We've had several requests from small field teams (island survey crews, coastal relief groups, a couple of yacht expeditions) for a portable unit that turns seawater into drinking water. They can't carry stocks of spares, so nothing in it should need throwing away and replacing on site. Rinsing or washing something now and then is fine. One person carries it in one hand, pitches up to 4 m from the water's edge and leaves it running. Each one is built to order for a single customer, about 20 a year, so expect small differences between orders and repairs done at our own bench.

It should give at least 0.3 litres an hour from ordinary seawater at 35 g of salt a litre, and the water must be under 0.5 g a litre. It must never put salty water into the bottle, including at start-up. It has to run 12 hours on the energy it carries and draw no more than 17.5 W, so that a small solar panel can help it along. The customers' panels end in a 5.5 x 2.5 mm barrel plug, and their one-litre bottles have GL45 necks.

Closed up, with the hoses off, keep it within 500 x 380 x 220 mm over everything that sticks out, and under 10.5 kg without bottles. It'll stand in sun, rain and salt spray while it works. Someone who has read one page of instructions should be able to start it and see whether the water is good. How you get the salt out, and how and where the parts are made, is up to you.

---

**Getting the salt out on 17.5 W**

The power limit and the ban on replaceable parts settle the principle. Evaporation alone takes about 0.63 kWh a litre, so 0.3 litres an hour needs at least 190 W without heat recovery. Reverse osmosis could meet the power, but seawater's osmotic pressure is near 30 bar, so it needs a pump for 50 bar or more and fine filter cartridges ahead of its membranes. An electric field across ion exchange membranes works at a fraction of a bar.

Plain electrodialysis looks best on charge. Taking 34.5 g/L out of 5.5 mL/min is 0.19 g/min, or 5.2 A through one cell pair, so five pairs at 1.2 A would just do it. But raw seawater would foul the anion membranes, and I'd be back to filters. So I put two stages of ion concentration polarization first. Their cells have only cation membranes, and the brine stream carries charged solids away. Six cells, then three, then three electrodialysis pairs share one anode, one cathode and one 1.2 A current. I estimate that they remove 8, 8 and up to 23 g/L, 39 in all. The price is more cells and more feed.

That feed is 40 mL/min. A needle valve lets off about 20 as first brine and sets the stack at 0.2 bar. Small labyrinths in the fittings pass 9.5 of second brine, 4.8 of third brine and 5.5 of product. 5.5 mL/min is 0.33 L/h.

**Sixty-nine sheets that must not leak**

The active area is 150 x 50 mm, so 1.2 A is 16 mA/cm². The sheets stand 26.85 mm high between two 20 mm acrylic frames that hold coated titanium electrodes. Between the two end gaskets, every gasket has a mesh of its own thickness in its window, 0.3 or 0.5 mm, and a 2 mm net fills the gap at each electrode, so the membranes are backed across the active area. The nine middle plates are cut from 2.5 mm acrylic and faced to 1.6 within 0.02, because raw cast sheet varies by an appreciable part of a 0.3 mm gasket.

Sixteen M6 studs clamp the stack. At 1.5 N m each pulls about 1.5/(0.2 x 0.006) = 1250 N, so 20 kN in all, or roughly 1 MPa on the gaskets against 0.02 MPa of water, and 0.1 at the most that the pump can give. Wing nuts let a field team retighten it. The studs stand outside the sheets, so the frames bow slightly and press hardest near the edges. The 5 mm aluminium clamp plates spread the nuts' load and add about a third to the frames' stiffness (70 x 5³ against 3 x 20³).

At 20 a year I want no dies. The gaskets are laser-cut silicone film, and the frames are milled. Each kind of gasket, film and plate has an index tab at its own place, as has the one membrane that divides the stages, so a wrong or turned one shows from outside before the nuts go on. The other membranes are symmetrical and have no tab, so their kind must be checked as they are laid.

**Fitting it into something one hand can carry**

A moulded body makes no sense for 20 units, and a fabricated box would need its own seal, hinge and latches. I buy a watertight polypropylene case, 420 x 335 x 190, and drill it. Customer differences then come down to holes and fittings.

The stack could stand on edge, but its nuts would then face a wall and the pumps. Flat at the back, all sixteen wing nuts and eight of the twelve ports face whoever opens the lid. The drawback is gas gathering under the membrane above the anode, so that pocket drains through shallow slots at its roof.

The battery lies at the front on a 4 mm aluminium chassis. Above it, a 5 mm acrylic shelf carries the pumps, solar charger, fuse, valve and rinse reservoir. The chassis stands on eight stainless spacers, 10.5 mm high, so a small leak reaches the floor and a sensor whose pins end 1 mm above it. The control electronics go in the lid, above the water, in a printed ASA tray. That sends several cables across the hinge, clipped together where I can.

**Pumps, rinse and what goes down the hoses**

Two bought peristaltic pumps do the moving, one for feed and one for electrode rinse. At 200 rpm, 40 mL/min is 0.2 mL a turn. Even at 1 bar the water asks only 10⁵ x 0.2 x 10⁻⁶/2π = 0.003 N m; the rest of the unit's rated 0.05 N m is there for squeezing the tube and for friction. The rollers lift at 1 bar, which protects the stack from a blocked hose.

All brine passes through the rinse reservoir and leaves by a 5 m hose laid down-current of the intake. It takes the electrodes' hydrogen and chlorine with it, so the rinse needs no chemical. The rinse and vent tubes are fluoropolymer for the chlorine; the pumps' own tubes are a chlorine-resistant TPV, and the other inner tubes are polyurethane. The 5 m feed hose ends in a washable 50 micron strainer under a float.

Product passes a conductivity probe and then a solenoid valve that sends it to the brine when unpowered. The valve opens to the bottle only after the probe has read below 0.4 g/L for a minute. That margin is for the probe's errors.

Magnesium hydroxide will form at the cathode and in the cells. The current reverses for 3 minutes per hour run, after the run: 36 x 60 x 1.2 = 2600 C, enough for 0.8 g. That is a twentieth of what twelve hours could make. Scale that stays is washed out with 2 % citric acid through the feed hose. A litre dissolves about 9 g, so the worst case, some 15 g, would take two.

**Power**

The stack takes up to 9.7 W, its converter 1.1, the pumps 5.5, the divert valve 0.4 and the logic 0.5, so 17.2 W. Twelve hours is 206 Wh, and about 218 with descaling. The sealed 11.1 V, 25 Ah lithium pack holds 277 Wh.

**Building and mending it**

The stack is built on the bench and its underside tubes are fitted while they can be reached. It goes onto the chassis with the battery, then the shelf goes on its six posts, and the whole works is plumbed and tried before it sees the case. It drops in as one. Eight screws, reached from above, and three plug-in elbows hold it, besides the electrical connections. The battery straps unscrew from below, so a new battery goes in with the works on the bench and the shelf and its front posts off, while the stack stays in place.

**Against the brief**

- Output of 0.3 L/h: 0.33 by the flow split; to be tested. Colder or saltier feed must be pumped more slowly, and 9 % slower already brings it down to 0.3. How cold the sea may be at 35 g/L must be worked out before release; if that's too warm for the customers, the stack needs more active area.
- Under 0.5 g/L, and no salty water in the bottle: the valve is set to divert at 0.4; to be tested with the probe's real errors. Removal of microbes is also unproven, and must be tested before anyone drinks.
- 12 hours: met on the energy budget with a new battery, 218 of 277 Wh. In the cold, in hot sun, and as the battery ages, it is to be tested.
- 17.5 W: to be measured in steady running, since 17.2 by the budget leaves almost no margin. The divert valve takes about 1.2 W more as it pulls in, which would make 18.4. So the controller cuts the stack from 1.2 to 1 A for that moment, which saves at least 9.7/6 = 1.6 W and makes 16.8, for a trace less salt removed; that peak is to be measured too.
- Mass under 10.5 kg: met at 9.4 kg. That is 92 N of the 95 N that I allow on the handle, which leaves nothing for a jerk. With its pins and lugs the handle must hold four times the weight, 4 x 92 = 368 N, as is usual for carrying. Nothing shows yet that it does, so safe carrying in one hand counts as missed until a case has been hung by its handle with that load. If it fails, the unit must be carried by a webbing strap round the case that holds, at some cost in mass, since the lugs are moulded into a bought case. How such a strap would run clear of the latches and the display has still to be worked out.
- Size: met. It is 442 mm long over switch guard and hose unions, 335 deep, and 198 high over the display's bolts.
- 4 m from the water: met for reach, with 5 m feed and brine hoses. How high the pump can lift from the sea is to be tested.
- Barrel plug and GL45 bottle: met, with a 5.5 x 2.5 socket in the wall and a GL45 cap that takes the product hose.
- Left running: missed with a one-litre bottle, which is full after 1/0.33 = 3 hours. Twelve hours give 4 L, so the hose must go to a 6 L jug like the one drawn beside the case.
- Nothing to replace on site: met for filters, since the strainer washes. The life of membranes, gaskets and pump tubes is to be tested. The acid wash stays open: now and then is allowed, but the worst case above means two litres after every 12-hour run. The scale that a run leaves must be measured, and if it's near that, the current must be reversed for longer: 15 g at 0.8 g per 36 minutes takes about 11 hours, and so a fresh charge.
- Sun, rain and spray: to be tested. The screws and fittings in the walls are sealing types, but I've drilled a watertight case, eight times through its floor. A shut case warms the battery in the sun, and a black one would do so most, so I buy it in light grey. The pack cuts off charging at 45 °C and discharge at 60 °C; even so, a hot day may cut a run short. The pack's temperature in full sun must therefore be worked out, and if it reaches 60 °C the case needs a sunshade, which isn't in the model yet.
- One page of instructions: to be tested. The start button and lamps are simple, but the needle valve is set by hand to 0.2 bar on the display, and the probe needs calibrating. The valve is under the lid, and the open lid turns the display to the back, so a way to see the pressure while turning the knob has to be found.
- 20 a year: met without a mould or die of our own.

The bowing of the frames is the weak spot I'd look at first: a pressure test must show that the middle of the stack stays tight.

The handle's load trial holds up the release, since the model that follows has no carrying strap.

design.py (build123d, millimetres) builds the pieces and their assembly, and ends with product, the parts list, where each made piece names the folder of its shop programs. Its other words: bodies: what moves as one, the first standing still; joins: how the copies of a body hold; joints: a tree, each at 0 in the pose drawn; holds_by: the pair that keeps a setting, or hand, or load; stops: copies that meet at the end of a range; cables: drawn only; order: each copy with the way it comes from, and how far; show: about six seconds of the product at work; beside: lies by the product; bends: pressed aside as the other moves; yearly: how many are made in a year; spec: the ratings, loads, sizes and flows of such a product; drives: what moves each axis; tolerances: datums, sizes and fits that matter, by piece. Part 1 of 4:

FILE: design.py
"""Portable seawater desalination unit: an ICP and electrodialysis stack, two pumps, a battery and a controller in a stock hard case."""

import math

from build123d import *


UP = (Align.CENTER, Align.CENTER, Align.MIN)
DOWN = (Align.CENTER, Align.CENTER, Align.MAX)
SIDES = (-1, 1)

# Case: bought complete with its seal, latches, handle and vent, and drilled for what is fitted
CASE_L, CASE_W, CASE_R = 420, 302, 28  # over the rim
BASE_H, LID_H = 140, 50
WALL, RIM, SKIRT = 3.5, 11, 2.5
DRAFT, RIB_DRAFT = 1.5, 0.55
SLOPE = math.tan(math.radians(DRAFT))
RIB = 3.5  # thickness at the rim
FOOT_H, FEET = 3, [(x, y) for x in (-160, 160) for y in (-100, 100)]
BASE_CORNER, LID_CORNER = 10, 10
BASE_RIM_H, LID_RIM_H = 10, 11
BAND_H, BAND_W, BAND_Y, BAND_X = 1, 28, 87, 140  # raised bands over the lid's ends
LID_TOP = LID_H - BAND_H
CEILING = LID_TOP - WALL
FLOOR = FOOT_H + WALL
GROOVE_W, GROOVE_H, TONGUE_W, TONGUE_H, SEAL_D = 5, 7.5, 3, 4, 5.5  # the latched lid squeezes the cord by a third
FRONT, BACK = -171, 164  # the ribs' tips
LUG_Y = FRONT + 1
LUG_TIP, LUG_SLANTS = 62, (60, 49)  # the flanks toward the handle, and those that run into the corners
LUG_ROOT_R, LUG_TIP_R, LUG_CORNER_R = 10, 6, 14
LEDGE_W, LEDGE_DROP, LEDGE_LAP = 1, 14, 1.5  # the base's wall steps in below the rim
SPRUE_D = 7
PIN_D, PIN_SEAT, PIN_RUN = 4, 3.97, 4.2
KNURL_D, KNURL_L, KNURL_TEETH = 4.2, 3.5, 12  # at the end that goes in last

# Lid hinge
HINGE_Y, KNUCKLE_R, LID_OPEN = 157, 5, 97
HINGE_X, KNUCKLE_PITCH, HINGE_PIN_L = 138, 8, 50
LID_KNUCKLES = [HINGE_X + (k - 3) * KNUCKLE_PITCH for k in range(7)]
BASE_KNUCKLES = [HINGE_X + (k - 2.5) * KNUCKLE_PITCH for k in range(6)]
LID_STOPS = (64, 76, 88, 100)

# Latches: a lever on the base draws a hook down on the lid's ridge, past centre
LATCH_X, LATCH_BAY = 130, 51  # between the ribs' middles
LATCH_RIBS = (LATCH_X - LATCH_BAY / 2, LATCH_X + LATCH_BAY / 2)
LATCH_Y, LATCH_Z, LATCH_THROW = -155, 122, 17
LEVER_W, THUMB_W, CHEEK, HEEL_DROP = 37.2, 46, 4.4, 27
HOOK_W, HOOK_LEG, HOOK_OPEN = 47, 4.5, 75
LEVER_EYE, HOOK_EYE = 5, 4.5  # radii round the pins
HOOK_TILT = 22  # the slant at which the hook's lip draws
RIDGE_Y, RIDGE_Z, RIDGE_SLOPE, RIDGE_L, LIP_SLOPE = -149.5, 13, 35, 44, 20
LID_RISE = 0.2  # the seal lifts the latched lid so far; at the levers' dead centre the rims meet
LATCH_PIN_L, HOOK_PIN_L = 55, 45
BEAD_W, BEAD_T, BEAD_H, BEAD_Z = 15, 1.6, 0.7, (-12, -30)  # a U on the lever's face
LIP_SLOT_X, LIP_SLOT_W, LIP_SLOT_Y = 16.5, 1.6, -14  # two slots part the hook's lip
LUG_RIB_X, LUG_RIB_HOLE = 171, 5.5  # a rib under each outer lug; the latch's pin goes in through it

# Handle
HANDLE_Y, HANDLE_Z, HANDLE_DROP = -159, 114, 47
HANDLE_LUGS, HANDLE_PIN_L = (64, 95), 35
HANDLE_IN, HANDLE_OUT, HANDLE_T, HANDLE_WEB = 66.5, 92.5, 15, 3
HANDLE_RIBS = [(79, -15, -15), (79, -24, 10), (76, -34, -42), (69, -42, -30), (61, -46, -85)]  # a zigzag in each leg, as (x, y, angle)
GRIP_D, GRIP_L, GRIP_RINGS = 24, 104, (-31, -10, 10, 31)
GRIP_DIMPLE, GRIP_DIMPLE_PITCH = (8, 2.5, 1), 21

# What passes through the walls, as (y, z) on an end wall
PANEL_HOLE = 12.2
TOGGLE_AT, JACK_AT, SERVICE_AT = (-70, 108), (-110, 108), (-112, 25)
UNION_D, UNION_Z, UNION_Y = 14, 100, {"feed": 46, "product": 78, "brine": 110}
VENT_Z = 110

# Chassis
CHASSIS_X, CHASSIS_Y, CHASSIS_T, CHASSIS_Z = 189, 132, 4, 17
DECK = CHASSIS_Z + CHASSIS_T
SWITCH_NOTCH, UNION_NOTCH = (-167, -52), (170, 32)  # it lifts out past what stands in the end walls
CHASSIS_OUTLINE = [(SWITCH_NOTCH[0], -CHASSIS_Y), (CHASSIS_X, -CHASSIS_Y), (CHASSIS_X, UNION_NOTCH[1]), UNION_NOTCH,
                   (UNION_NOTCH[0], CHASSIS_Y), (-CHASSIS_X, CHASSIS_Y), (-CHASSIS_X, SWITCH_NOTCH[1]), SWITCH_NOTCH]
FRONT_SCREWS_X, REAR_SCREWS_X, SCREWS_Y, CHASSIS_HOLE = (-126, -52, 110), (-150, -15, 120), 124, 6.5  # a key reaches each from above
CHASSIS_SCREWS = [(x, -SCREWS_Y) for x in FRONT_SCREWS_X] + [(x, SCREWS_Y) for x in REAR_SCREWS_X] + [(-180, -10), (180, 23)]
SPACER_FLATS, SPACER_H, SPACER_THREAD, FLOOR_HOLE = 13, CHASSIS_Z - FLOOR, 5, 5.2  # a sealing screw holds each spacer to the floor
CHASSIS_WINDOW, PUMP_WINDOW, PUMP_WINDOW_AT = (220, 104), (90, 44), (105, -86)
LEAK_AT, LEAK_BODY, LEAK_HOLES = (-17, -20), (22, 14, 8), 36  # a leak sensor hangs under the chassis
LEAK_PINS, LEAK_GAP = 12, 1  # its pins end so far above the floor

# Stack, about its own middle
STACK_X, STACK_Y, STACK_Z = -15, 44, 50
PLATE_L, PLATE_W, PLATE_T = 305, 148, 5
PLATE_WINDOW, PLATE_WINDOW_X = (37, 80), 98.5
STUD_D, STUD_L, STUD_PITCH_X, STUD_PITCH_Y, STUD_BELOW = 6, 115, 54, 36, 9
STUDS = [((i - 2.5) * STUD_PITCH_X, (j - 1.5) * STUD_PITCH_Y) for j in range(4) for i in range(6) if i in (0, 5) or j in (0, 3)]
CORNER_STUDS = [STUDS[k] for k in (0, 5, 10, 15)]
WING_TURNS = (35, 60, 80, 70, 0, 50, 75, 60, 40, 70, 140, 0, 20, 10, 0, 110)
DOWEL_D, DOWEL_L, DOWEL_LEAD, DOWEL_EDGE = 5, 44, 0.6, 0.2  # between the shoulders
DOWEL_PRESS, DOWEL_TIGHT, DOWEL_SPIGOT, DOWEL_STOP = 4, 0.03, 12, 4.5  # pressed into the anode frame, and trapped by the top plate
DOWELS = [(x * 2 * STUD_PITCH_X, y * 1.5 * STUD_PITCH_Y) for x in SIDES for y in SIDES]
FRAME_L, FRAME_W, FRAME_T = 286, 124, 20
LAYER_L, LAYER_W, EAR_W = 256, 96, 13
TAB_W, TAB_Y = 7, 60  # a tab shows from outside which way a layer lies: those of one kind and stage stand in one column
TAB_X = {"end": 6, "stage": 16, "diluate": 36, "concentrate": 45, "film": 54, "middle": 63, "icp": 72}
ACTIVE_L, ACTIVE_W, ACTIVE_R = 150, 50, 3
POCKET_H, ELECTRODE_T, ELECTRODE_PLAY = 3, 1.5, 0.3
TERMINALS, TERMINAL_L = [(x, 0) for x in (-51, 0, 51)], 42
ORING_SEAT = (9.5, 1.2)
PORT_X, PORT_Y, PORT_D, CHANNEL_W = 107, 26, 5, 4  # manifolds
MANIFOLDS = [(x * PORT_X, y * PORT_Y) for x in SIDES for y in (-1, 0, 1)]
RINSE_X, RINSE_Y, RINSE_W, RINSE_BORE = 89, 13, 3, 2.5  # so narrow a bore carries bubbles down with the water
WEIR_H = 0.5  # the anode's pocket is drained at its roof, where the gas gathers
G18_D, G18_PITCH, G18_DRILL, PORT_TAP, PORT_DRILL = 9.73, 0.907, 8.8, 8, 11  # G1/8 ports, ISO 228
ED_FEED = (-PORT_X, PORT_Y)
TOP_PORTS = {"feed": (PORT_X, 0), "brine 1": (PORT_X, -PORT_Y), "diluate 1": (PORT_X, PORT_Y), "stage 2": (-PORT_X, 0),
             "brine 2": (-PORT_X, -PORT_Y), "rinse in": (-RINSE_X, RINSE_Y), "rinse out": (RINSE_X, -RINSE_Y), "pressure": ED_FEED}
BOTTOM_PORTS = {"product": (PORT_X, -PORT_Y), "brine 3": (PORT_X, PORT_Y), "rinse in": (RINSE_X, RINSE_Y), "rinse out": (-RINSE_X, -RINSE_Y)}
MIDDLE_T, FILM_T, MEMBRANE_T, ISOLATING_T = 1.6, 0.024, 0.13, 0.4
MIDDLE_SHEET, MIDDLE_TOLERANCE = 2.5, 0.02  # the middle plates are faced down from cast sheet, to match their nets
ICP_GASKET_T, GASKET_T = 0.3, 0.5  # so thin and wide a gasket seals at 1 MPa and hardly yields, so its mesh is as thick
SQUEEZE, FIRM_SQUEEZE = 0.12, 0.2  # of the pumps' pads, and of the narrow gaskets of bottle and display
MESH_LEDGE, MESH_PLAY = 1.5, 0.3  # the meshes bear on the middle plate's edge
TURN_GAP = 6  # the films end so far short of the far end, where the flow turns
STAGE_1_CELLS, STAGE_2_CELLS, ED_PAIRS = 6, 3, 3
LEG_D, LEG_TAP = 14, 12
CELL_AT, CELL_TURN, CELL_SPACER = (60, -30), -18, 10  # the flow cell is a tee that lies askew on the top plate, screwed down by its lug
CELL_RUN, CELL_BRANCH, CELL_D, CELL_CHAMBER = 46, 21, 12, 6
CELL_LUG, CELL_LUG_T = (-8.5, -9.5), 6
STACK_CLIP_AT = (-147, 0)  # relieves the harness on the base's side of the hinge

# Front shelf
SHELF_Z, SHELF_T = 77, 5
SHELF_TOP = SHELF_Z + SHELF_T
SHELF_FRONT, KEY_NOTCH = -130, (12, 13)  # over the chassis's front screws
SHELF_OUTLINE = [(-156, SHELF_FRONT), *[(x + i * KEY_NOTCH[0] / 2, SHELF_FRONT + j * KEY_NOTCH[1]) for x in FRONT_SCREWS_X for i, j in ((-1, 0), (-1, 1), (1, 1), (1, 0))],
                 (188, SHELF_FRONT), (193, -118), (193, -8), (150, -8), (150, -42), (-156, -42)]
POSTS, POST_D, POST_THREAD, POST_TAP = [(-148, -122), (-148, -50), (44, -122), (65, -52), (136, -122), (183, -52)], 10, 4, 11
PUMPS = [(65, -86), (125, -86)]
PUMP_D, PUMP_H, PUMP_FLANGE, PUMP_HOLES, PUMP_MOTOR_D, PUMP_PAD_T = 32, 21, 2.5, 48, 27.6, 2
PUMP_RACE, PUMP_TUBE_Z, PUMP_TAIL = 13.5, 11, 20
VALVE_AT, VALVE_H, VALVE_LEAN, VALVE_TURN = (156, -46), 33, 22, 35  # the brine valve leans toward the back and the right
VALVE_INLET, VALVE_INLET_TURN, VALVE_LEG = (17, 15), -70, 18  # the inlet's reach and height
VALVE_SEAT, VALVE_TOP, KNOB_D, KNOB_TIP, KNOB_H = 9, 26, 20, 7, 32
BRACKET_W, BRACKET_T, BRACKET_R, BRACKET_LIP, BRACKET_WALL, BRACKET_END = 22, 2, 2, 12, 15, 33  # from the valve's axis
BRACKET_HOLES, BRACKET_HOLE, DRAIN_HOLE_AT, DRAIN_HOLE = [(27, side * 5.5) for side in SIDES], 3.4, (148, -52), 8
BOTTLE_AT, BOTTLE_NECK, CAP_H = (169, -103), 34, 18
NECK_H, NECK_PITCH, NECK_NUT_H, CAP_CLEAR = 19, 2, 4, 2  # a nut holds the bottle in the shelf; the cap stays clear of it
CAP_GASKET_T = 2  # the cap squeezes it by a fifth on the bottle's lip
CAP_Z = SHELF_TOP + NECK_NUT_H + CAP_CLEAR
CAP_ROOF = SHELF_Z + NECK_H + CAP_GASKET_T * (1 - FIRM_SQUEEZE) - CAP_Z
BOTTLE_D, BOTTLE_BOSS = 44, 8
BOTTLE_PORTS = {"brine": (135, -41), "suction": (90, -33), "return": (90, -13)}  # turn and height of the side ports, under the shelf
COUPLING_D, COUPLING_H, COUPLING_RIBS = 24, 49, (9, 14, 19, 24)
SPOUT_D, SPOUT_H, SPOUT_REACH, SPOUT_TURN = 7, 66, 15, 155  # the clear elbow on the coupling
CHARGER_AT, CHARGER, CHARGER_HOLES = (-93, -60), (66, 34, 53), 78
FUSE_AT, FUSE_HOLES = (-141, -96), 30
JUNCTION_AT = (-26, -116)  # where the stack's cable parts
# Fifteen 21700 cells lie across the pack, eight and seven nested: 171 x 71 x 40, in walls of 2, with 15 at one end for board and socket
BATTERY_AT, BATTERY, BATTERY_R, PAD_T, PAD_FITTED = (-46, -75), (190, 78, 45), 3, 3, 2
BATTERY_PLUG_Y, BATTERY_STUB, BATTERY_PLUG = -26, 9, (22, 22)  # the battery's sealed angled plug, its outlet's reach and height
STRAP_PITCH, STRAP_W, STRAP_T, STRAP_R, STRAP_FOOT, STRAP_TAB, STRAP_PLAY = 112, 20, 1.5, 1.5, 18, 20, 0.5
STRAP_X, STRAP_HOLE, STRAP_HOLE_Y = [BATTERY_AT[0] + side * STRAP_PITCH / 2 for side in SIDES], 5.4, BATTERY[1] / 2 + STRAP_FOOT - 7  # the holes take M4 clinch nuts
DRAIN_AT, DRAIN_PITCH, DRAIN_H, DRAIN_WAYS = (140, -13.5), 17, 16, 4
DRAIN_INLETS, DRAIN_SCREWS = [(k - (DRAIN_WAYS - 1) / 2) * DRAIN_PITCH for k in range(DRAIN_WAYS)], [(-6.5, side * DRAIN_PITCH) for side in SIDES]
DIVERT_AT, DIVERT_BODY, DIVERT_COIL = (40, 115.5), (36, 30, 16), (30, 16, 16)  # behind the stack; it sends salty product to the brine
DIVERT_PORT_Y, DIVERT_REACH, DIVERT_INLET_H, DIVERT_SCREWS = 7.5, 30, 24, [(side * 13, 11.5) for side in SIDES]
TUBE_D, TUBE_BORE, TUBE_BEND, TUBE_IN = 4, 2.5, 45, 12  # the soft tubes take the widest bends that they have room for, up to this one
HOSE_D, HOSE_BORE, HOSE_BEND, SEA_HOSE_L = 6, 4, 30, 5000
FITTING_H, ELBOW_H, ELBOW_REACH, HEX_H = 18, 14.5, 17, 8  # the hexagons stand 3 proud of the stack's plates, for the spanner
TUBE_NUT_D, TUBE_NUT_L, CHECK_H, SENSOR_H = 11, 8, 32, 22
UNION_OUT, UNION_IN, HOSE_IN, STEM_L, STEM_REACH = 16, 28, 14, 21, 19
TOP_TURNS, BOTTOM_TURNS = {"diluate 1": 178, "brine 2": -110}, {"product": -80, "brine 3": -28, "rinse in": -18, "rinse out": 92}

# In the lid, as it lies when shut, from its rim
TRAY_AT, TRAY, TRAY_WALL = (-81, -80), (126, 91, 22), 2.4
TRAY_SCREWS = [(-33, -49), (-33, -114), (-134, -87)]
TRAY_LEAN, TRAY_BOSS_D, TRAY_NOTCH, INSERT_D = 3.5, 8, (-28, 54), 4
TRAY_BOSS_H = 8  # the module's pins end clear of the tray's screw below them
BOARD_T, BOARD_HOLE, MAIN_CORNER, DECK_CORNER = 1.6, 3.2, 3, 2
MAIN_AT, MAIN_BOARD = (-72, -75), (90, 62)
MAIN_SCREWS = [(41, 6), (5, -27)]
CONVERTER_AT, CONVERTER_BOARD, CONVERTER_HOLES = (19, 16), (48, 30), [(-20, 10.5), (-1, -10.5)]
PIN_PITCH, LINK_AT, LINK_PINS, LINK_SOCKET_H, HEADER_H = 2.54, (9.5, 12.6), 10, 8.5, 2.5  # a header under the converter plugs into the main board
MODULE_AT, MODULE_BOARD, MODULE_T, MODULE_ROWS, MODULE_PINS, MODULE_PINS_Y = (26, -19), (31, 39), 1.2, (9, 11), 10, 2  # its rows of pins lie so many pitches apart
SHIELD, SHIELD_Y, USB = (18, 19, 3.1), 4, (7.5, 5.5, 2.6)
PUMP_BOARD_AT, PUMP_BOARD, PUMP_BOARD_HOLES = (-32, -16), (30, 36), [(-9, -11), (10.5, 13.5)]
PROBE_BOARD_AT, PROBE_BOARD, PROBE_BOARD_HOLES = (-22, 18), (28, 28), [(-9.5, 9), (9.5, -9.5)]
XH, PH, ZH = 2.5, 2, 1.5  # pitches of the keyed JST sockets; each socket is (x, y, turn, pins, pitch)
MAIN_PLUGS = {"supply": (-40.5, 13, 90, 2, XH), "display": (-7, -26.5, 0, 4, PH), "panel": (-7, -19.5, 0, 6, PH),
              "pumps": (-8, -12.5, 0, 5, PH), "probe": (-9, -5.5, 0, 4, PH), "service": (6, -12, 90, 7, PH), "pressure": (-9, 1.5, 0, 4, XH),
              "valve": (-40.5, 5.2, 90, 3, ZH), "leak": (-40.5, 21, 90, 2, ZH)}
STACK_PLUG = (19.5, -8.5, 90, 3, XH)  # on the converter
PUMP_PLUGS = {"in": (5, -13.5, 0, 5, PH), "out": (-4.5, 13.5, 0, 3, XH)}
PROBE_PLUGS = {"in": (-5, -9.5, 0, 4, PH), "probe": (6.5, 9, 90, 3, PH)}
DECKS = [(PUMP_BOARD_AT, PUMP_BOARD_HOLES), (PROBE_BOARD_AT, PROBE_BOARD_HOLES), (CONVERTER_AT, CONVERTER_HOLES)]
MAIN_STANDOFFS = [(at[0] + x, at[1] + y) for at, holes in DECKS for x, y in holes]
DISPLAY_AT, BEZEL, DISPLAY_WINDOW, DISPLAY_HOLES, PANE_T = (18, -92), (58, 45), (36, 22), (44, 33), 1.5
DISPLAY_GASKET_T, BONDED_SEAL = 1, (3, 7.5, 1)
BEZEL_T = 3  # of metal, so that it presses the gaskets between its bolts too
DISPLAY_GLASS, LID_WINDOW = (34.5, 23, 2.5), (38, 27)  # a 1.3 inch panel on its tape, and room for it and its tail
PANEL_X = (73, 96, 119)  # start button, ready lamp, fault lamp
STRIP_X, STRIP_T = (-124, 130), 0.5
BLOCK_AT, BLOCK_SIZE, BLOCK_POLES, BLOCK_PITCH, BLOCK_ROW, PLUG_L, PLUG_SKEW = (-168, -83), (18, 25, 18), 5, 4.5, 5, 18, -5
BLOCK_PAD, BLOCK_ARM, BLOCK_SCREWS = (14, 22, 5), 8, [(0, side * 6) for side in SIDES]  # the block is screwed to an arm of the tray
JUNCTION_H, JUNCTION_PITCH, JUNCTION_HOLES, JUNCTION_ROWS = 18, 6.4, 23, 14
CLIP_AT, CLIP_LOOP, CLIP_BORE, CLIP_SPACER, EAR_T = (-152, -22), (-11, 4.7), 7.4, 8, 2.5
WRAP_BORE, WRAP_L = 7.4, 24

# Beside the case
JUG_AT, JUG = (490, 34), (130, 205, 258)
FLASK_AT, FLASK_D, FLASK_H = (360, 27), 100, 222
JUG_NECK_Y, JUG_NECK_D, JUG_MOUTH, JUG_VENT_Z = -15, 72, JUG[2] + 22, 132
JUG_SHOULDER = (28, 26)  # where it begins to slope toward the handle, and its fall
JUG_EYE, JUG_EYE_FLARE = [(77, 102, 4), (77, 181, 4), (47, 177, 16), (41, 109, 4)], 20  # as (y, z, radius); it widens toward the jug's faces
JUG_CAP_D, JUG_CAP_H, JUG_TETHER = 80, 15, (14, 1.6, 14)  # the strap's width, thickness and reach
CAP_HOLE, CAP_SLEEVE, HOSE_DIP = HOSE_D + 1, (10, 10), 70  # the product hose hangs in a sleeve in either cap, and the air leaves round it
FLOAT_D, FLOAT_L, FLOAT_X, INTAKE_Y = 50, 80, 450, 165  # it keeps the hose's end off the sea bed
STRAINER_D, STRAINER_L, STRAINER_X = 24, 70, 570  # under water

# Bought parts
PITCHES = {3: 0.5, 4: 0.7, 5: 0.8, 6: 1}
COUNTERSINK_M3, SUNK_HEAD_M3 = 7, 6.72  # ISO 10642
TETHER_L, TETHER_T = 32, 0.8  # of the caps on the sockets
WASHER_M6, WASHER_M5, WAVE_M4, NUT_M6, NUT_M5, LUG_T, LUG_L = 1.6, 1, 0.5, 5.2, 4.7, 0.8, 18
NEEDLE_LIFT, NEEDLE_PITCH, NIPPLE_COLLAR, PROBE_L = 2, 0.5, 2, 38
PROBE_NOSE_D, PROBE_NOSE_L, PROBE_PIN_D, PROBE_PIN_L, PROBE_PIN_PITCH = 5.8, 18, 0.6, 4, 1.2
CHARGER_SWITCH_X, CHARGER_PLUG, FUSE_H = -20, (2, 4), 20
PANEL_DEPTH, JACK_DEPTH, TAG_L, SERVICE_L, BUTTON_TRAVEL = 18, 15, 5, 44, 1.5
TOGGLE_DEPTH, TOGGLE_TAGS, TOGGLE_PIVOT, TOGGLE_THROW, GUARD_PIVOT = 20, (-9.5, 0), 7.8, 26, (21, 6)
HEXAGON_STANDOFF_MALE_M = 3  # both threads, major diameter
HEXAGON_STANDOFF_MALE_PITCH = 0.5  # thread pitch
HEXAGON_STANDOFF_MALE_L = 12  # length of the hexagon, the height that it gives
HEXAGON_STANDOFF_MALE_STUD = 6  # stud length
HEXAGON_STANDOFF_MALE_AF = 5.5  # width across flats
HEXAGON_STANDOFF_MALE_DEPTH = 6  # female thread depth
STANDOFF_H = HEXAGON_STANDOFF_MALE_L
CABLE_TIE_BUNDLE = 3.2  # diameter of the bundle that it is drawn round
CABLE_TIE_W = 2.5  # strap width
CABLE_TIE_T = 1  # strap thickness
CABLE_TIE_HEAD_L = 5  # head length, along the strap
CABLE_TIE_HEAD_W = 4.7  # width over all, across the head or its screw eye
CABLE_TIE_HEAD_H = 3.6  # head height, outward from the bundle
CABLE_TIE_HOLE = 0  # screw hole in the eye, 0 without one
CABLE_TIE_EYE_T = 0  # thickness of the eye, 0 without one


def drafted(profile, height, angle=DRAFT):
    """A profile drawn up or down from its plane, narrowing as it goes."""
    with BuildPart() as prism:
        extrude(profile, amount=abs(height), dir=(0, 0, height))
        neutral = Plane(origin=profile.faces()[0].center(), z_dir=(0, 0, height))
        draft([face for face in prism.faces() if abs(face.normal_at().Z) < 0.5], neutral, angle)
    return prism.part


def outline(z, inset, width=0):
    """The rim's outline set in by inset; with a width, a ring."""
    with BuildSketch(Plane.XY.offset(z)) as plan:
        RectangleRounded(CASE_L - 2 * inset, CASE_W - 2 * inset, CASE_R - inset)
        if width:
            RectangleRounded(CASE_L - 2 * (inset + width), CASE_W - 2 * (inset + width), CASE_R - inset - width, mode=Mode.SUBTRACT)
    return plan.sketch


def tub(z, inset, depth, corner):
    with BuildPart() as body:
        add(drafted(outline(z, inset), depth))
        fillet(body.edges().group_by(Axis.Z)[-1 if depth > 0 else 0], corner)
    return body.part


def both_sides(xs):
    return [side * x for side in SIDES for x in xs]


def rounded(*corners):
    """An outline through corners (x, y), or (x, y, radius)."""
    with BuildSketch() as plan:
        Polygon(*[corner[:2] for corner in corners], align=None)
        for x, y, radius in (corner for corner in corners if len(corner) == 3):
            fillet(plan.vertices().sort_by_distance((x, y, 0))[0], radius)
    return plan.sketch


def inner_flank(y, inset=0):
    """A point on the flank of a lug beside the handle."""
    slant = math.radians(LUG_SLANTS[0])
    return LUG_TIP - (y - LUG_Y) / math.tan(slant) + inset / math.sin(slant), y


FLANK_END = CASE_R * (1 - math.tan(math.radians(90 - LUG_SLANTS[1]) / 2)) - CASE_W / 2  # so the outer flank is tangent to the corner


def outer_flank(y, inset=0):
    slant = math.radians(LUG_SLANTS[1])
    return CASE_L / 2 - (FLANK_END - y) / math.tan(slant) - inset / math.sin(slant), y


def rim_plan(z):
    """The rim with the four lugs that flank the latches."""
    (inner, outer), edge = LATCH_RIBS, -CASE_W / 2
    with BuildSketch(Plane.XY.offset(z)) as plan:
        add(rounded((0, edge), (*inner_flank(edge), LUG_ROOT_R), (*inner_flank(LUG_Y), LUG_TIP_R), (inner, LUG_Y), (inner, edge), (outer, edge), (outer, LUG_Y),
                    (*outer_flank(LUG_Y), LUG_CORNER_R), (*outer_flank(FLANK_END), CASE_R), (CASE_L / 2, -edge, CASE_R), (0, -edge)))
        mirror(about=Plane.YZ)
    return plan.sketch


def lug_pockets(z, grid):
    inner, outer = LATCH_RIBS
    near, far = -CASE_W / 2, LUG_Y + SKIRT
    with BuildSketch(Plane.XY.offset(z)) as plan:
        add(rounded(inner_flank(near, SKIRT), (*inner_flank(far, SKIRT), LUG_TIP_R - SKIRT), (inner, far), (inner, near)))
        add(rounded((outer, near), (outer, far), (*outer_flank(far, SKIRT), LUG_CORNER_R - SKIRT), outer_flank(near, SKIRT)))
        if grid:
            with Locations((0, (near + far) / 2)):
                Rectangle(CASE_L, 2, mode=Mode.SUBTRACT)
            with Locations((73, far), (89, far), (167, far)):
                Rectangle(2, 40, mode=Mode.SUBTRACT)
        mirror(about=Plane.YZ)
    return plan.sketch


def ribs(points, xs, rim_z, knuckle=False):
    """Ribs of one side view (y, z), thickest at the rim's level."""
    reach = BASE_H + 1
    tip = RIB / 2 - reach * math.tan(math.radians(RIB_DRAFT))
    with BuildPart() as part:
        with BuildSketch(Plane.YZ):
            Polygon(*points, align=None)
            if knuckle:
                with Locations((HINGE_Y, rim_z)):
                    Circle(KNUCKLE_R)
        extrude(amount=CASE_L / 2, both=True)
        with BuildSketch(Plane.XZ):
            with Locations(*[(x, rim_z) for x in both_sides(xs)]):
                Polygon((RIB / 2, 0), (tip, reach), (-tip, reach), (-RIB / 2, 0), (-tip, -reach), (tip, -reach), align=None)
        extrude(amount=CASE_W, both=True, mode=Mode.INTERSECT)
    return part.part


def seat(origin, out, along):
    return Location(Plane(origin=origin, x_dir=along, z_dir=out))


def base_wall(side, y, z):
    """A place on the outside of an end wall: z points out of the case, x to the back."""
    return seat((side * (CASE_L / 2 - RIM + WALL - (BASE_H - z) * SLOPE), y, z), (side, 0, -SLOPE), (0, 1, 0))


TOGGLE, JACK = base_wall(-1, *TOGGLE_AT), base_wall(-1, *JACK_AT)
UNIONS = {name: base_wall(1, y, UNION_Z) for name, y in UNION_Y.items()}
VENT = seat((0, -(CASE_W / 2 - RIM + WALL - (BASE_H - VENT_Z) * SLOPE), VENT_Z), (0, -1, -SLOPE), (1, 0, 0))
SERVICE = seat((-(CASE_L / 2 - RIM + WALL - SERVICE_AT[1] * SLOPE), *SERVICE_AT), (-1, 0, SLOPE), (0, 1, 0))


def pin_holes(first, last, y, z, d):
    """Holes in line through the ribs from x = first to last, on both sides of the case, as (place, diameter, depth)."""
    way = math.copysign(1, first - last)
    return [(seat((side * (first + way * RIB / 2), y, z), (side * way, 0, 0), (0, 1, 0)), d, abs(first - last) + RIB + 1) for side in SIDES]


def grid(at, pitch):
    return [(at[0] + i * pitch[0] / 2, at[1] + j * pitch[1] / 2) for i in SIDES for j in SIDES]


BASE_PIN_HOLES = [
    *pin_holes(BASE_KNUCKLES[-1], BASE_KNUCKLES[0], HINGE_Y, BASE_H, PIN_RUN),
    *pin_holes(LUG_RIB_X, LUG_RIB_X, LATCH_Y, LATCH_Z, LUG_RIB_HOLE),
    *pin_holes(*LATCH_RIBS[::-1], LATCH_Y, LATCH_Z, PIN_SEAT),
    *pin_holes(*HANDLE_LUGS, HANDLE_Y, HANDLE_Z, PIN_SEAT),
]
LID_PIN_HOLES = pin_holes(LID_KNUCKLES[-1], LID_KNUCKLES[0], HINGE_Y, 0, PIN_SEAT)

# The holes that are drilled in the stock case; the display's window is routed
BASE_HOLES = [
    *[(place, PANEL_HOLE, 2 * WALL + 2) for place in (TOGGLE, JACK)],
    *[(place, UNION_D + 0.2, 2 * WALL + 2) for place in UNIONS.values()],
    *[(Location((*at, FLOOR)), FLOOR_HOLE, WALL + 2) for at in CHASSIS_SCREWS],
]
LID_HOLES = [
    (SERVICE, PANEL_HOLE, 2 * WALL + 2),
    *[(Location((x, -BAND_Y, LID_TOP)), PANEL_HOLE, 2 * WALL + 2) for x in PANEL_X],
    *[(Location((*at, LID_TOP)), 3.4, WALL + 3) for at in [*TRAY_SCREWS, CLIP_AT, *grid(DISPLAY_AT, DISPLAY_HOLES)]],
]


def base_moulding():
    buried, low = CASE_W / 2 - RIM - 4, FOOT_H + BASE_CORNER + 3
    with BuildPart() as base:
        add(drafted(rim_plan(BASE_H), -BASE_RIM_H))
        add(drafted(outline(BASE_H - BASE_RIM_H, SKIRT), BASE_RIM_H - WALL), mode=Mode.SUBTRACT)  # hollow under the rim
        add([drafted(pocket, BASE_RIM_H - WALL) for pocket in lug_pockets(BASE_H - BASE_RIM_H, False).faces()], mode=Mode.SUBTRACT)
        add(tub(BASE_H, RIM - WALL, FOOT_H - BASE_H, BASE_CORNER))
        add(drafted(outline(BASE_H, RIM - WALL - LEDGE_W), -LEDGE_DROP - LEDGE_LAP))
        add(ribs([(-buried, BASE_H), (FRONT, BASE_H), (FRONT + 1, 108), (-153, 72), (-146, low), (-buried, low)], LATCH_RIBS, BASE_H))
        add(ribs([(-buried, BASE_H - 2), (-168.5, BASE_H - 2), (-167.5, 109), (-161, 102), (-buried, 88)], HANDLE_LUGS, BASE_H))
        add(ribs([(-buried, BASE_H - 2), (-168.5, BASE_H - 2), (-167, 118), (-buried, 86)], [LUG_RIB_X], BASE_H))
        add(ribs([(buried, BASE_H), (HINGE_Y + 4, BASE_H), (HINGE_Y + 3, 136), (buried, 112)], BASE_KNUCKLES[1:-1], BASE_H, True))
        add(ribs([(buried, BASE_H), (BACK, BASE_H), (BACK - 3, 30), (150, low), (buried, low)], BASE_KNUCKLES[::5], BASE_H, True))  # it stands on these when upright
        add(ribs([(buried, BASE_H), (BACK, BASE_H), (BACK - 0.5, 132), (buried, 104)], LID_STOPS, BASE_H))
        add(tub(BASE_H, RIM, FLOOR - BASE_H, BASE_CORNER - WALL), mode=Mode.SUBTRACT)
        add(drafted(outline(BASE_H, RIM - LEDGE_W), -LEDGE_DROP), mode=Mode.SUBTRACT)
        add(drafted(outline(BASE_H - 1, SKIRT + (GROOVE_W - TONGUE_W) / 2, TONGUE_W), TONGUE_H + 1))
        with BuildSketch(Plane.XY.offset(FOOT_H), mode=Mode.PRIVATE) as foot:
            Circle(15)
            Circle(12, mode=Mode.SUBTRACT)
        with Locations(*FEET):
            add(drafted(foot.sketch, -FOOT_H, 5))
        Cone(SPRUE_D / 2 - 0.3, SPRUE_D / 2, FOOT_H, align=UP)  # the sprue's stub, a fifth foot
    return base.part


def drilled(part, holes):
    with BuildPart() as drills:
        for place, d, depth in holes:
            with Locations(place * Pos(0, 0, 1)):
                Cylinder(d / 2, depth, align=DOWN)
    with BuildPart() as piece:
        add(part)
        add(drills.part, mode=Mode.SUBTRACT)
    return piece.part


def make_base():
    return drilled(base_moulding(), [*BASE_PIN_HOLES, (VENT, PANEL_HOLE, 2 * WALL + 2), *BASE_HOLES])


def lid_shell():
    buried, tail = CASE_W / 2 - RIM - 4, 110
    lean = math.tan(math.radians(LID_OPEN - 90))
    fall = math.tan(math.radians(RIDGE_SLOPE))
    with BuildPart() as bands:
        add(tub(0, RIM - WALL - BAND_H, LID_H, LID_CORNER + BAND_H))
        with BuildSketch(mode=Mode.PRIVATE) as band:
            Rectangle(CASE_L - 2 * BAND_X, BAND_W + 1)
        add([Pos(x, y) * drafted(band.sketch, LID_H, RIB_DRAFT) for x in both_sides([CASE_L / 2]) for y in both_sides([BAND_Y])], mode=Mode.INTERSECT)
    with BuildPart() as lid:
        add(drafted(rim_plan(0), LID_RIM_H))
        add([drafted(pocket, LID_RIM_H - WALL) for pocket in lug_pockets(0, True).faces()], mode=Mode.SUBTRACT)
        add(tub(0, RIM - WALL, LID_TOP, LID_CORNER))
        add(bands.part)
        add(ribs([(-tail, 0), (-tail, LID_H), (-140, LID_H), (-152, 43), (FRONT + 0.5, 14), (FRONT, 0)], LATCH_RIBS, 0))
        add(ribs([(tail, 0), (HINGE_Y + 4, 0), (HINGE_Y + 3, 18), (148, 45), (138, LID_H), (tail, LID_H)], LID_KNUCKLES[::6], 0, True))
        add(ribs([(buried, 0), (HINGE_Y + 4, 0), (HINGE_Y + 3, 4), (buried, 28)], LID_KNUCKLES[1:-1], 0, True))
        add(ribs([(buried, 0), (HINGE_Y - 1.5, 0), (HINGE_Y - 1.5 * lean, 1.5), (HINGE_Y - 10 * lean, 10), (buried, 32)], LID_STOPS, 0))  # their backs land on the base's stop ribs
        with BuildSketch(Plane.YZ.offset(-RIDGE_L / 2), mode=Mode.PRIVATE) as ridge:
            Polygon((RIDGE_Y - 1, LID_RIM_H - 1), (RIDGE_Y + (RIDGE_Z - LID_RIM_H + 1) / fall, LID_RIM_H - 1), (RIDGE_Y, RIDGE_Z), (RIDGE_Y - 0.8, RIDGE_Z - 0.3), align=None)
        with Locations(*[(x, 0) for x in both_sides([LATCH_X])]):
            add(extrude(ridge.sketch, amount=RIDGE_L, mode=Mode.PRIVATE))
        add(tub(0, RIM, CEILING, LID_CORNER - WALL), mode=Mode.SUBTRACT)
        add(drafted(outline(0, SKIRT, GROOVE_W), GROOVE_H), mode=Mode.SUBTRACT)
        with Locations((0, 0, LID_TOP)):
            Cone(SPRUE_D / 2, SPRUE_D / 2 - 0.2, BAND_H, align=UP)  # the sprue's stub
    return lid.part


def make_lid():
    with BuildPart() as lid:
        add(lid_shell())
        with BuildSketch(Plane.XY.offset(CEILING)):
            with Locations(DISPLAY_AT):
                RectangleRounded(*LID_WINDOW, 2)
        extrude(amount=WALL, mode=Mode.SUBTRACT)
    return drilled(lid.part, LID_PIN_HOLES + LID_HOLES)


def make_lid_seal():
    path = outline(GROOVE_H - SEAL_D / 2, SKIRT + GROOVE_W / 2).wire()
    with BuildPart() as seal:
        with BuildSketch(Plane(origin=path @ 0, z_dir=path % 0)):
            Circle(SEAL_D / 2)
        sweep(path=path)
    return seal.part


def wedges(spans, y, reach=60):
    """Slabs between pairs of x, full width at y and narrowing toward the back: the draft of the latch's side faces."""
    loss = reach / 2 * math.tan(math.radians(RIB_DRAFT))
    with BuildPart() as slabs:
        with BuildSketch():
            for x0, x1 in spans:
                Polygon((x0, y), (x1, y), (x1 - loss, y + reach / 2), (x0 + loss, y + reach / 2), align=None)
        extrude(amount=reach, both=True)
    return slabs.part


def across(profile, spans, y):
    with BuildPart() as part:
        extrude(profile, amount=HOOK_W, both=True)
        add(wedges(spans, y), mode=Mode.INTERSECT)
    return part.part


HEEL = -(CASE_W / 2 - RIM + WALL - (BASE_H - LATCH_Z + HEEL_DROP) * SLOPE) - LATCH_Y  # from the lever's pin to the wall
HOOK_FACE = LATCH_THROW - HEEL_DROP


def shoulder(y):
    """A point of the lever's shoulder, on which the open hook lies."""
    return y, (HOOK_FACE - y * math.cos(math.radians(HOOK_OPEN))) / math.sin(math.radians(HOOK_OPEN)) - LATCH_THROW


LEVER_FACE = [(-4.8, -1.4), (-8, -10), shoulder(-8), (-8, -31), (-11, -40), (-8, -41)]


def lever_profile():
    with BuildSketch(Plane.YZ) as profile:
        Polygon(*LEVER_FACE, (HEEL - 1, -HEEL_DROP - 4), (HEEL, -HEEL_DROP), (4.8, 1.4), align=None)
        Circle(LEVER_EYE)
    return profile.sketch


def lever_moulding():
    half, face = LEVER_W / 2, LEVER_FACE[4][0]
    with BuildSketch(Plane.YZ) as plate:
        add(lever_profile().transform_shape(Plane.YZ.forward_transform))
        Polygon((-8, -41), (-8, -45), (20, -45), (20, 8), (0.5, 8), (0.5, 2.7), (-1.5, 2.2), (-2.5, 0), (-2.7, -4), (-5, -10), (-5.2, -31), align=None, mode=Mode.SUBTRACT)
    with BuildSketch(Plane.YZ) as thumb:
        Polygon(*LEVER_FACE[2:], (-5.2, -31), shoulder(-5.15), align=None)
    with BuildPart() as lever:
        add(across(lever_profile(), [(-half, CHEEK - half), (half - CHEEK, half)], face))
        add(across(plate.sketch, [(-half, half)], face))
        add(across(thumb.sketch, [(-THUMB_W / 2, THUMB_W / 2)], face))
        with BuildSketch(Plane.XZ.offset(-LEVER_FACE[1][0])):
            with Locations((0, BEAD_Z[0])):
                SlotOverall(2 * (BEAD_Z[0] - BEAD_Z[1]), BEAD_W, rotation=90)
                SlotOverall(2 * (BEAD_Z[0] - BEAD_Z[1] - BEAD_T), BEAD_W - 2 * BEAD_T, rotation=90, mode=Mode.SUBTRACT)
                Rectangle(LEVER_W, LEVER_W, align=(Align.CENTER, Align.MIN), mode=Mode.SUBTRACT)
        extrude(amount=BEAD_H)
    return lever.part


LEVER_HOLES = [(seat((LEVER_W / 2, 0, z), (1, 0, 0), (0, 1, 0)), PIN_RUN, LEVER_W + 3) for z in (0, -LATCH_THROW)]


def make_latch_lever():
    return drilled(lever_moulding(), LEVER_HOLES)


def hook_profiles():
    """Side views of the hook's legs and of its plate with the lip, about its pin."""
    crest = (RIDGE_Y - LATCH_Y, BASE_H + RIDGE_Z - LATCH_Z + LATCH_THROW + LID_RISE)
    lip = lambda y: (y, crest[1] - (y - crest[0]) * math.tan(math.radians(LIP_SLOPE)))
    face = HOOK_FACE
    head = [(-0.8, 47.4), crest, lip(9), (9, 50.8), (3, 52), (-3, 50.4), (face, 40)]
    with BuildSketch(Plane.YZ) as legs:
        with Locations(Rot(0, 0, HOOK_TILT)):
            Polygon((3.8, 2.3), (-2.5, 13), (-2.5, 36), *head, (face, 4), (-2.9, -3.4), align=None)
            Circle(HOOK_EYE)
    with BuildSketch(Plane.YZ) as plate:
        with Locations(Rot(0, 0, HOOK_TILT)):
            Polygon((face + 3.5, 30), (face + 3.5, 39), *head, (face, 30), align=None)
    return legs.sketch, plate.sketch


def hook_moulding():
    half, (legs, plate) = HOOK_W / 2, hook_profiles()
    face = legs.bounding_box().min.Y - 1
    with BuildPart() as hook:
        add(across(legs, [(-half, HOOK_LEG - half), (half - HOOK_LEG, half)], face))
        add(across(plate, [(-half, half)], face))
        with BuildSketch():
            with Locations(*[(x, LIP_SLOT_Y) for x in both_sides([LIP_SLOT_X])]):
                Polygon((-LIP_SLOT_W / 2, 0), (LIP_SLOT_W / 2, 0), (LIP_SLOT_W / 2 + 0.2, 10), (-LIP_SLOT_W / 2 - 0.2, 10), align=None)
        extrude(amount=60, mode=Mode.SUBTRACT)
    return hook.part


HOOK_HOLES = [(seat((HOOK_W / 2, 0, 0), (1, 0, 0), (0, 1, 0)), PIN_SEAT, HOOK_W + 3)]


def make_latch_hook():
    return drilled(hook_moulding(), HOOK_HOLES)


def handle_moulding():
    """Drawn flat: the pins' axis is x, the grip lies toward -y, and the draft runs both ways from z = 0."""
    flange, half, top = 4, HANDLE_T / 2, 7
    bar_in, bar_out = -HANDLE_DROP + 9, -HANDLE_DROP - 9
    with BuildSketch() as plan:
        with BuildLine():
            FilletPolyline((HANDLE_OUT, top), (HANDLE_OUT, bar_out), (GRIP_L / 2, bar_out), radius=38)
            Line((GRIP_L / 2, bar_out), (GRIP_L / 2, bar_in))
            FilletPolyline((GRIP_L / 2, bar_in), (HANDLE_IN, bar_in), (HANDLE_IN, top), radius=12)
            Polyline((HANDLE_IN, top), (HANDLE_IN + flange, top), (HANDLE_IN + flange, -6), (HANDLE_OUT - flange, -6), (HANDLE_OUT - flange, top), (HANDLE_OUT, top))
        make_face()
    with BuildSketch(Plane.XY.offset(HANDLE_WEB / 2)) as pockets:
        with BuildLine():
            FilletPolyline((HANDLE_OUT - flange, -9), (HANDLE_OUT - flange, bar_out + flange), (GRIP_L / 2 + 2.4, bar_out + flange), radius=38 - flange)
            Line((GRIP_L / 2 + 2.4, bar_out + flange), (GRIP_L / 2 + 2.4, bar_in - flange))
            FilletPolyline((GRIP_L / 2 + 2.4, bar_in - flange), (HANDLE_IN + flange, bar_in - flange), (HANDLE_IN + flange, -9), radius=12 + flange)
            Line((HANDLE_IN + flange, -9), (HANDLE_OUT - flange, -9))
        make_face()
        for x, y, angle in HANDLE_RIBS:
            with Locations((x, y)):
                Rectangle(30, 2.2, rotation=angle, mode=Mode.SUBTRACT)
    with BuildPart() as leg:
        add(drafted(plan.sketch, half, 1))
        add([drafted(pocket, half, -1) for pocket in pockets.faces()], mode=Mode.SUBTRACT)
        with BuildSketch(Plane.YZ):  # rounds the ends about the pins
            Polygon((top - 0.5, 0), (top + 1, 0), (top + 1, half + 1), (-3, half + 1), (-3, half), align=None)
            Polygon((0, 0), (top, 0), (top, half), (0, half), align=None)
            Circle(top - 0.5, mode=Mode.SUBTRACT)
        extrude(amount=CASE_L / 2, mode=Mode.SUBTRACT)
    with BuildPart() as handle:
        add(leg.part)
        mirror(about=Plane.YZ)
        with BuildSketch(Plane.YZ):  # three ribs key the grip
            with Locations((-HANDLE_DROP, 0)):
                comb = [(8.8, 0), (8.6, 5.4), (5.6, 5.8), (5.4, 1.7), (1.7, 1.7), (1.5, half - 0.2)]
                Polygon(*comb, *[(-y, z) for y, z in reversed(comb)], align=None)
        extrude(amount=GRIP_L / 2 + 1, both=True)
        mirror(about=Plane.XY)
    return handle.part


HANDLE_HOLES = [(seat((side * HANDLE_OUT, 0, 0), (side, 0, 0), (0, 1, 0)), PIN_RUN, HANDLE_OUT - HANDLE_IN + 3) for side in SIDES]


def make_handle():
    return drilled(handle_moulding(), HANDLE_HOLES)


def make_grip():
    """It fills the bar from one leg's shoulder to the other's."""
    with BuildPart() as grip:
        with BuildSketch():
            Polygon((-GRIP_L / 2, 0), (GRIP_L / 2, 0), (GRIP_L / 2, GRIP_D / 2 - 1.5), (GRIP_L / 2 - 4, GRIP_D / 2), (4 - GRIP_L / 2, GRIP_D / 2), (-GRIP_L / 2, GRIP_D / 2 - 1.5), align=None)
            with Locations(*[(x, GRIP_D / 2 + 0.3) for x in GRIP_RINGS]):
                Circle(0.9, mode=Mode.SUBTRACT)
        revolve(axis=Axis.X)
        for side in SIDES:
            with BuildSketch(Plane.XY.offset(side * GRIP_D / 2)):
                with GridLocations(GRIP_DIMPLE_PITCH, 0, 3, 1):
                    SlotOverall(*GRIP_DIMPLE[:2])
            extrude(amount=GRIP_DIMPLE[2], both=True, mode=Mode.SUBTRACT)
        add(Pos(0, HANDLE_DROP) * handle_moulding(), mode=Mode.SUBTRACT)
    return grip.part


# The stack

def layer_outline(manifolds, tab):
    with BuildSketch() as plan:
        RectangleRounded(LAYER_L, LAYER_W, 3)
        with Locations(*[(x * 2 * STUD_PITCH_X, 0) for x in SIDES]):
            SlotCenterToCenter(3 * STUD_PITCH_Y, EAR_W, rotation=90)  # ears for the alignment pins
        if tab:
            with Locations((TAB_X[tab], 0)):
                RectangleRounded(TAB_W, TAB_Y, 1.5, align=(Align.CENTER, Align.MIN))
        with Locations(*DOWELS):
            Circle(DOWEL_D / 2 + 0.15, mode=Mode.SUBTRACT)
        with Locations(*manifolds):
            Circle(PORT_D / 2, mode=Mode.SUBTRACT)
    return plan.sketch


def slot_start(x, y):
    """Where the slot to a port leaves the active area."""
    return math.copysign(ACTIVE_L / 2 - CHANNEL_W, x), max(min(y, ACTIVE_W / 2 - 8), 8 - ACTIVE_W / 2)


def channel(ports, width=CHANNEL_W, mouth=PORT_D, ledge=0):
    """The active area, with a slot to each of these ports."""
    with BuildSketch() as plan:
        RectangleRounded(ACTIVE_L - 2 * ledge, ACTIVE_W - 2 * ledge, ACTIVE_R)
        for port in ports:
            SlotCenterPoint((Vector(slot_start(*port)) + Vector(port)) / 2, port, width)
            if mouth:
                with Locations(port):
                    Circle(mouth / 2)
    return plan.sketch


def layer(thickness, window=None, tab=None, manifolds=MANIFOLDS):
    with BuildPart() as sheet:
        with BuildSketch():
            add(layer_outline(manifolds, tab))
            if window:
                add(window, mode=Mode.SUBTRACT)
        extrude(amount=thickness / 2, both=True)
    return sheet.part


SLOTS = {"middle": [TOP_PORTS["feed"]], "icp": [TOP_PORTS["diluate 1"]], "diluate": [ED_FEED, BOTTOM_PORTS["product"]], "concentrate": [ED_FEED, BOTTOM_PORTS["brine 3"]]}


def rinse_ports(ports):
    return [ports["rinse in"], ports["rinse out"]]


def make_middle_plate():
    return layer(MIDDLE_T, channel(SLOTS["middle"], ledge=MESH_LEDGE), "middle")


def make_icp_gasket():
    return layer(ICP_GASKET_T, channel(SLOTS["icp"]), "icp")


def make_diluate_gasket():
    return layer(GASKET_T, channel(SLOTS["diluate"]), "diluate")


def make_concentrate_gasket():
    return layer(GASKET_T, channel(SLOTS["concentrate"]), "concentrate")


def make_end_gasket():
    return layer(GASKET_T, channel(rinse_ports(BOTTOM_PORTS), RINSE_W, 0), "end")


def make_porous_film():
    with BuildSketch() as turn:
        with Locations(((TURN_GAP - ACTIVE_L) / 2 + MESH_LEDGE, 0)):
            Rectangle(TURN_GAP, ACTIVE_W - 2 * ACTIVE_R)
    return layer(FILM_T, turn.sketch, "film")

def make_mesh(thickness, ports=(), ledge=0):
    """A tongue fills the slot to each port, carries the clamp's load across it, and keys the mesh"""
    strand, inset = 0.8, 2 * (MESH_PLAY + ledge)
    with BuildPart() as mesh:  # the weave is drawn coarse
        with GridLocations(0, 10, 1, 5):
            Box(ACTIVE_L - inset, strand, thickness / 2, align=DOWN)
        with GridLocations(14, 0, 11, 1):
            Box(strand, ACTIVE_W - inset, thickness / 2, align=UP)
        for port in ports:
            start = Vector(slot_start(*port))
            run = Vector(port) - start
            with Locations(seat(start + run.normalized() * (run.length - PORT_D) / 2, (0, 0, 1), run)):
                Box(run.length, strand, thickness / 2, align=DOWN)
                with GridLocations(5, 0, 5, 1, align=(Align.MIN, Align.CENTER)):
                    with Locations((-4, 0)):
                        Box(strand, CHANNEL_W - 2 * MESH_PLAY, thickness / 2, align=UP)
    return mesh.part


RINSE_GAP = POCKET_H - ELECTRODE_T + GASKET_T  # a mesh in it backs the isolating membrane


def lay_up():
    """The layers from the anode to the cathode, as (piece, height of its middle, turn), and the height of them all."""
    flat, about, over = (0, 0, 0), (0, 0, 180), (180, 0, 0)
    rows = [(["End gasket"], GASKET_T, flat), (["Isolating membrane"], ISOLATING_T, flat)]
    for pair in range(ED_PAIRS):
        rows += [(["Concentrate gasket", "Concentrate mesh"], GASKET_T, flat), (["Anion membrane"], MEMBRANE_T, flat), (["Diluate gasket", "Diluate mesh"], GASKET_T, flat),
                 (["Cation membrane" if pair < ED_PAIRS - 1 else "Stage membrane"], MEMBRANE_T, flat)]
    cells = [(about, about, (0, 180, 0))] * STAGE_2_CELLS + [(over, flat, flat)] * STAGE_1_CELLS
    for brine, middle, diluate in cells:  # the diluate channel lies toward the cathode
        rows += [(["ICP gasket", "ICP mesh"], ICP_GASKET_T, brine), (["Porous film"], FILM_T, middle), (["Middle plate", "Feed mesh"], MIDDLE_T, middle),
                 (["Porous film"], FILM_T, middle), (["ICP gasket", "ICP mesh"], ICP_GASKET_T, diluate), (["Cation membrane"], MEMBRANE_T, flat)]
    rows[-1:] = [(["Isolating membrane"], ISOLATING_T, flat), (["End gasket"], GASKET_T, over)]
    laid, z = [], 0
    for names, thickness, turn in rows:
        laid += [(name, z + thickness / 2, turn) for name in names]
        z += thickness
    return [("Rinse mesh", GASKET_T - RINSE_GAP / 2, flat), *laid, ("Rinse mesh", z - GASKET_T + RINSE_GAP / 2, flat)], z


LAYERS, LAYERS_H = lay_up()
ANODE_Z = STACK_Z + PLATE_T + FRAME_T
CATHODE_Z = ANODE_Z + LAYERS_H
STACK_TOP = CATHODE_Z + FRAME_T + PLATE_T
CATHODE_PORTS = {name: (x, -y) for name, (x, y) in TOP_PORTS.items()}  # that frame lies face down
SLEEVE_HOLE, TERMINAL_HOLE = 8, 5.5
DOWEL_SLIP = DOWEL_D + 0.2


def electrode_frame(ports, dowel_hole, slot_depth):
    """The face toward the membranes lies at z = 0."""
    with BuildPart() as frame:
        with BuildSketch():
            RectangleRounded(FRAME_L, FRAME_W, 3)
            with Locations(*STUDS):
                Circle(SLEEVE_HOLE / 2, mode=Mode.SUBTRACT)
            with Locations(*DOWELS):
                Circle(dowel_hole / 2, mode=Mode.SUBTRACT)
            with Locations(*TERMINALS):
                Circle(TERMINAL_HOLE / 2, mode=Mode.SUBTRACT)
            for port in ports.values():
                with Locations(port):
                    Circle((RINSE_BORE if port in rinse_ports(ports) else PORT_D) / 2, mode=Mode.SUBTRACT)
        extrude(amount=-FRAME_T)
        extrude(channel([]), amount=POCKET_H, dir=(0, 0, -1), mode=Mode.SUBTRACT)
        extrude(channel(rinse_ports(ports), RINSE_W, 0), amount=slot_depth, dir=(0, 0, -1), mode=Mode.SUBTRACT)
        with Locations(*[(x, y, -POCKET_H) for x, y in TERMINALS]):
            Cylinder(ORING_SEAT[0] / 2, ORING_SEAT[1], align=DOWN, mode=Mode.SUBTRACT)
        with Locations(*[(x, y, -FRAME_T) for x, y in ports.values()]):
            Cylinder(G18_D / 2, PORT_TAP, align=UP, mode=Mode.SUBTRACT)
            Cylinder(G18_DRILL / 2, PORT_DRILL, align=UP, mode=Mode.SUBTRACT)
    return frame.part


def make_anode_frame():
    return electrode_frame(BOTTOM_PORTS, DOWEL_PRESS, WEIR_H)


def make_cathode_frame():
    return electrode_frame(CATHODE_PORTS, DOWEL_SLIP, POCKET_H)


def make_electrode():
    with BuildPart() as electrode:
        with BuildSketch():
            RectangleRounded(ACTIVE_L - 2 * ELECTRODE_PLAY, ACTIVE_W - 2 * ELECTRODE_PLAY, ACTIVE_R)
            with Locations(*TERMINALS):
                Circle(2.5, mode=Mode.SUBTRACT)
        extrude(amount=ELECTRODE_T)
    return electrode.part


PLATE_TAPS = [CELL_AT, STACK_CLIP_AT]


def make_clamp_plate():
    with BuildPart() as plate:
        with BuildSketch():
            RectangleRounded(PLATE_L, PLATE_W, 2)
            with Locations(*[(side * PLATE_WINDOW_X, 0) for side in SIDES]):
                RectangleRounded(*PLATE_WINDOW, 2.5, mode=Mode.SUBTRACT)
            with Locations(*STUDS):
                Circle(3.3, mode=Mode.SUBTRACT)
            with Locations(*DOWELS):
                Circle(DOWEL_STOP / 2, mode=Mode.SUBTRACT)
            with Locations(*TERMINALS):
                Circle(7, mode=Mode.SUBTRACT)
            with Locations(*PLATE_TAPS):
                Circle(1.5, mode=Mode.SUBTRACT)
        extrude(amount=PLATE_T)
    return plate.part


def make_alignment_pin():
    with BuildPart() as pin:
        Cylinder(DOWEL_D / 2, DOWEL_L, align=UP)
        chamfer(pin.edges().filter_by(GeomType.CIRCLE), DOWEL_EDGE)
        with Locations((0, 0, DOWEL_L / 2)):
            Cylinder((DOWEL_PRESS + DOWEL_TIGHT) / 2, DOWEL_L + 2 * DOWEL_SPIGOT)
        ends = pin.edges().filter_by(GeomType.CIRCLE).sort_by(Axis.Z)
        chamfer([ends[0], ends[-1]], DOWEL_LEAD)
    return pin.part


def pillar(d, length, thread, depth):
    """A round spacer, tapped from both ends."""
    with BuildPart() as part:
        Cylinder(d / 2, length, align=UP)
        chamfer(part.edges().filter_by(GeomType.CIRCLE), 0.5)
        with Locations(Pos(0, 0, length), Rot(180, 0, 0)):
            Cylinder(thread / 2, depth, align=DOWN, mode=Mode.SUBTRACT)
            Cylinder((thread - PITCHES[thread]) / 2, depth + 3 * PITCHES[thread], align=DOWN, mode=Mode.SUBTRACT)
    return part.part


def make_stack_leg():
    return pillar(LEG_D, STACK_Z - DECK, STUD_D, LEG_TAP)


def make_shelf_post():
    return pillar(POST_D, SHELF_Z - DECK, POST_THREAD, POST_TAP)


# Chassis and shelf

def from_middle(at, span):
    return [(at[0] + side * span / 2, at[1]) for side in SIDES]


LEGS = [(STACK_X + x, STACK_Y + y) for x, y in CORNER_STUDS]
STRAP_SCREWS = [(x, BATTERY_AT[1] + side * STRAP_HOLE_Y) for x in STRAP_X for side in SIDES]
DRAIN_TAPS = [(DRAIN_AT[0] + x, DRAIN_AT[1] + y) for x, y in DRAIN_SCREWS]
DIVERT_TAPS = [(DIVERT_AT[0] + x, DIVERT_AT[1] + y) for x, y in DIVERT_SCREWS]
LEAK_TAPS = from_middle(LEAK_AT, LEAK_HOLES)
CHASSIS_TAPS = DRAIN_TAPS + DIVERT_TAPS + LEAK_TAPS
BRACKET_BOLTS = [tuple(Vector(VALVE_AT) + Vector(at).rotate(Axis.Z, VALVE_TURN))[:2] for at in BRACKET_HOLES]
PUMP_BOLTS = [at for pump in PUMPS for at in from_middle(pump, PUMP_HOLES)]
EAR_BOLTS = from_middle(CHARGER_AT, CHARGER_HOLES) + [(FUSE_AT[0], FUSE_AT[1] + side * FUSE_HOLES / 2) for side in SIDES] + from_middle(JUNCTION_AT, JUNCTION_HOLES)
STRAP_H = BATTERY[2] + PAD_FITTED


def make_chassis():
    with BuildPart() as chassis:
        with BuildSketch() as plan:
            Polygon(*CHASSIS_OUTLINE, align=None)
            fillet(plan.vertices(), 8)
            with Locations((STACK_X, STACK_Y)):
                RectangleRounded(*CHASSIS_WINDOW, 10, mode=Mode.SUBTRACT)  # clears the anode's terminals
            with Locations(PUMP_WINDOW_AT):
                RectangleRounded(*PUMP_WINDOW, 10, mode=Mode.SUBTRACT)  # what a pump leaks falls to the floor
            for places, d in ((CHASSIS_SCREWS, CHASSIS_HOLE), (LEGS, 6.6), (POSTS + STRAP_SCREWS, 4.5), (CHASSIS_TAPS, 3)):
                with Locations(*places):
                    Circle(d / 2, mode=Mode.SUBTRACT)
        extrude(amount=CHASSIS_T)
    return chassis.part


def make_chassis_spacer():
    with BuildPart() as spacer:
        with BuildSketch():
            RegularPolygon(SPACER_FLATS / 2, 6, major_radius=False)
        extrude(amount=SPACER_H)
        Cylinder(SPACER_THREAD / 2, SPACER_H, align=UP, mode=Mode.SUBTRACT)  # tapped right through
    return spacer.part


STRAP_WALL, STRAP_END = BATTERY[1] / 2 + STRAP_PLAY + STRAP_T / 2, BATTERY[1] / 2 + STRAP_FOOT  # to the sheet's middle
STRAP_ARM = (BATTERY[0] - STRAP_PITCH) / 2 + STRAP_PLAY + STRAP_T / 2
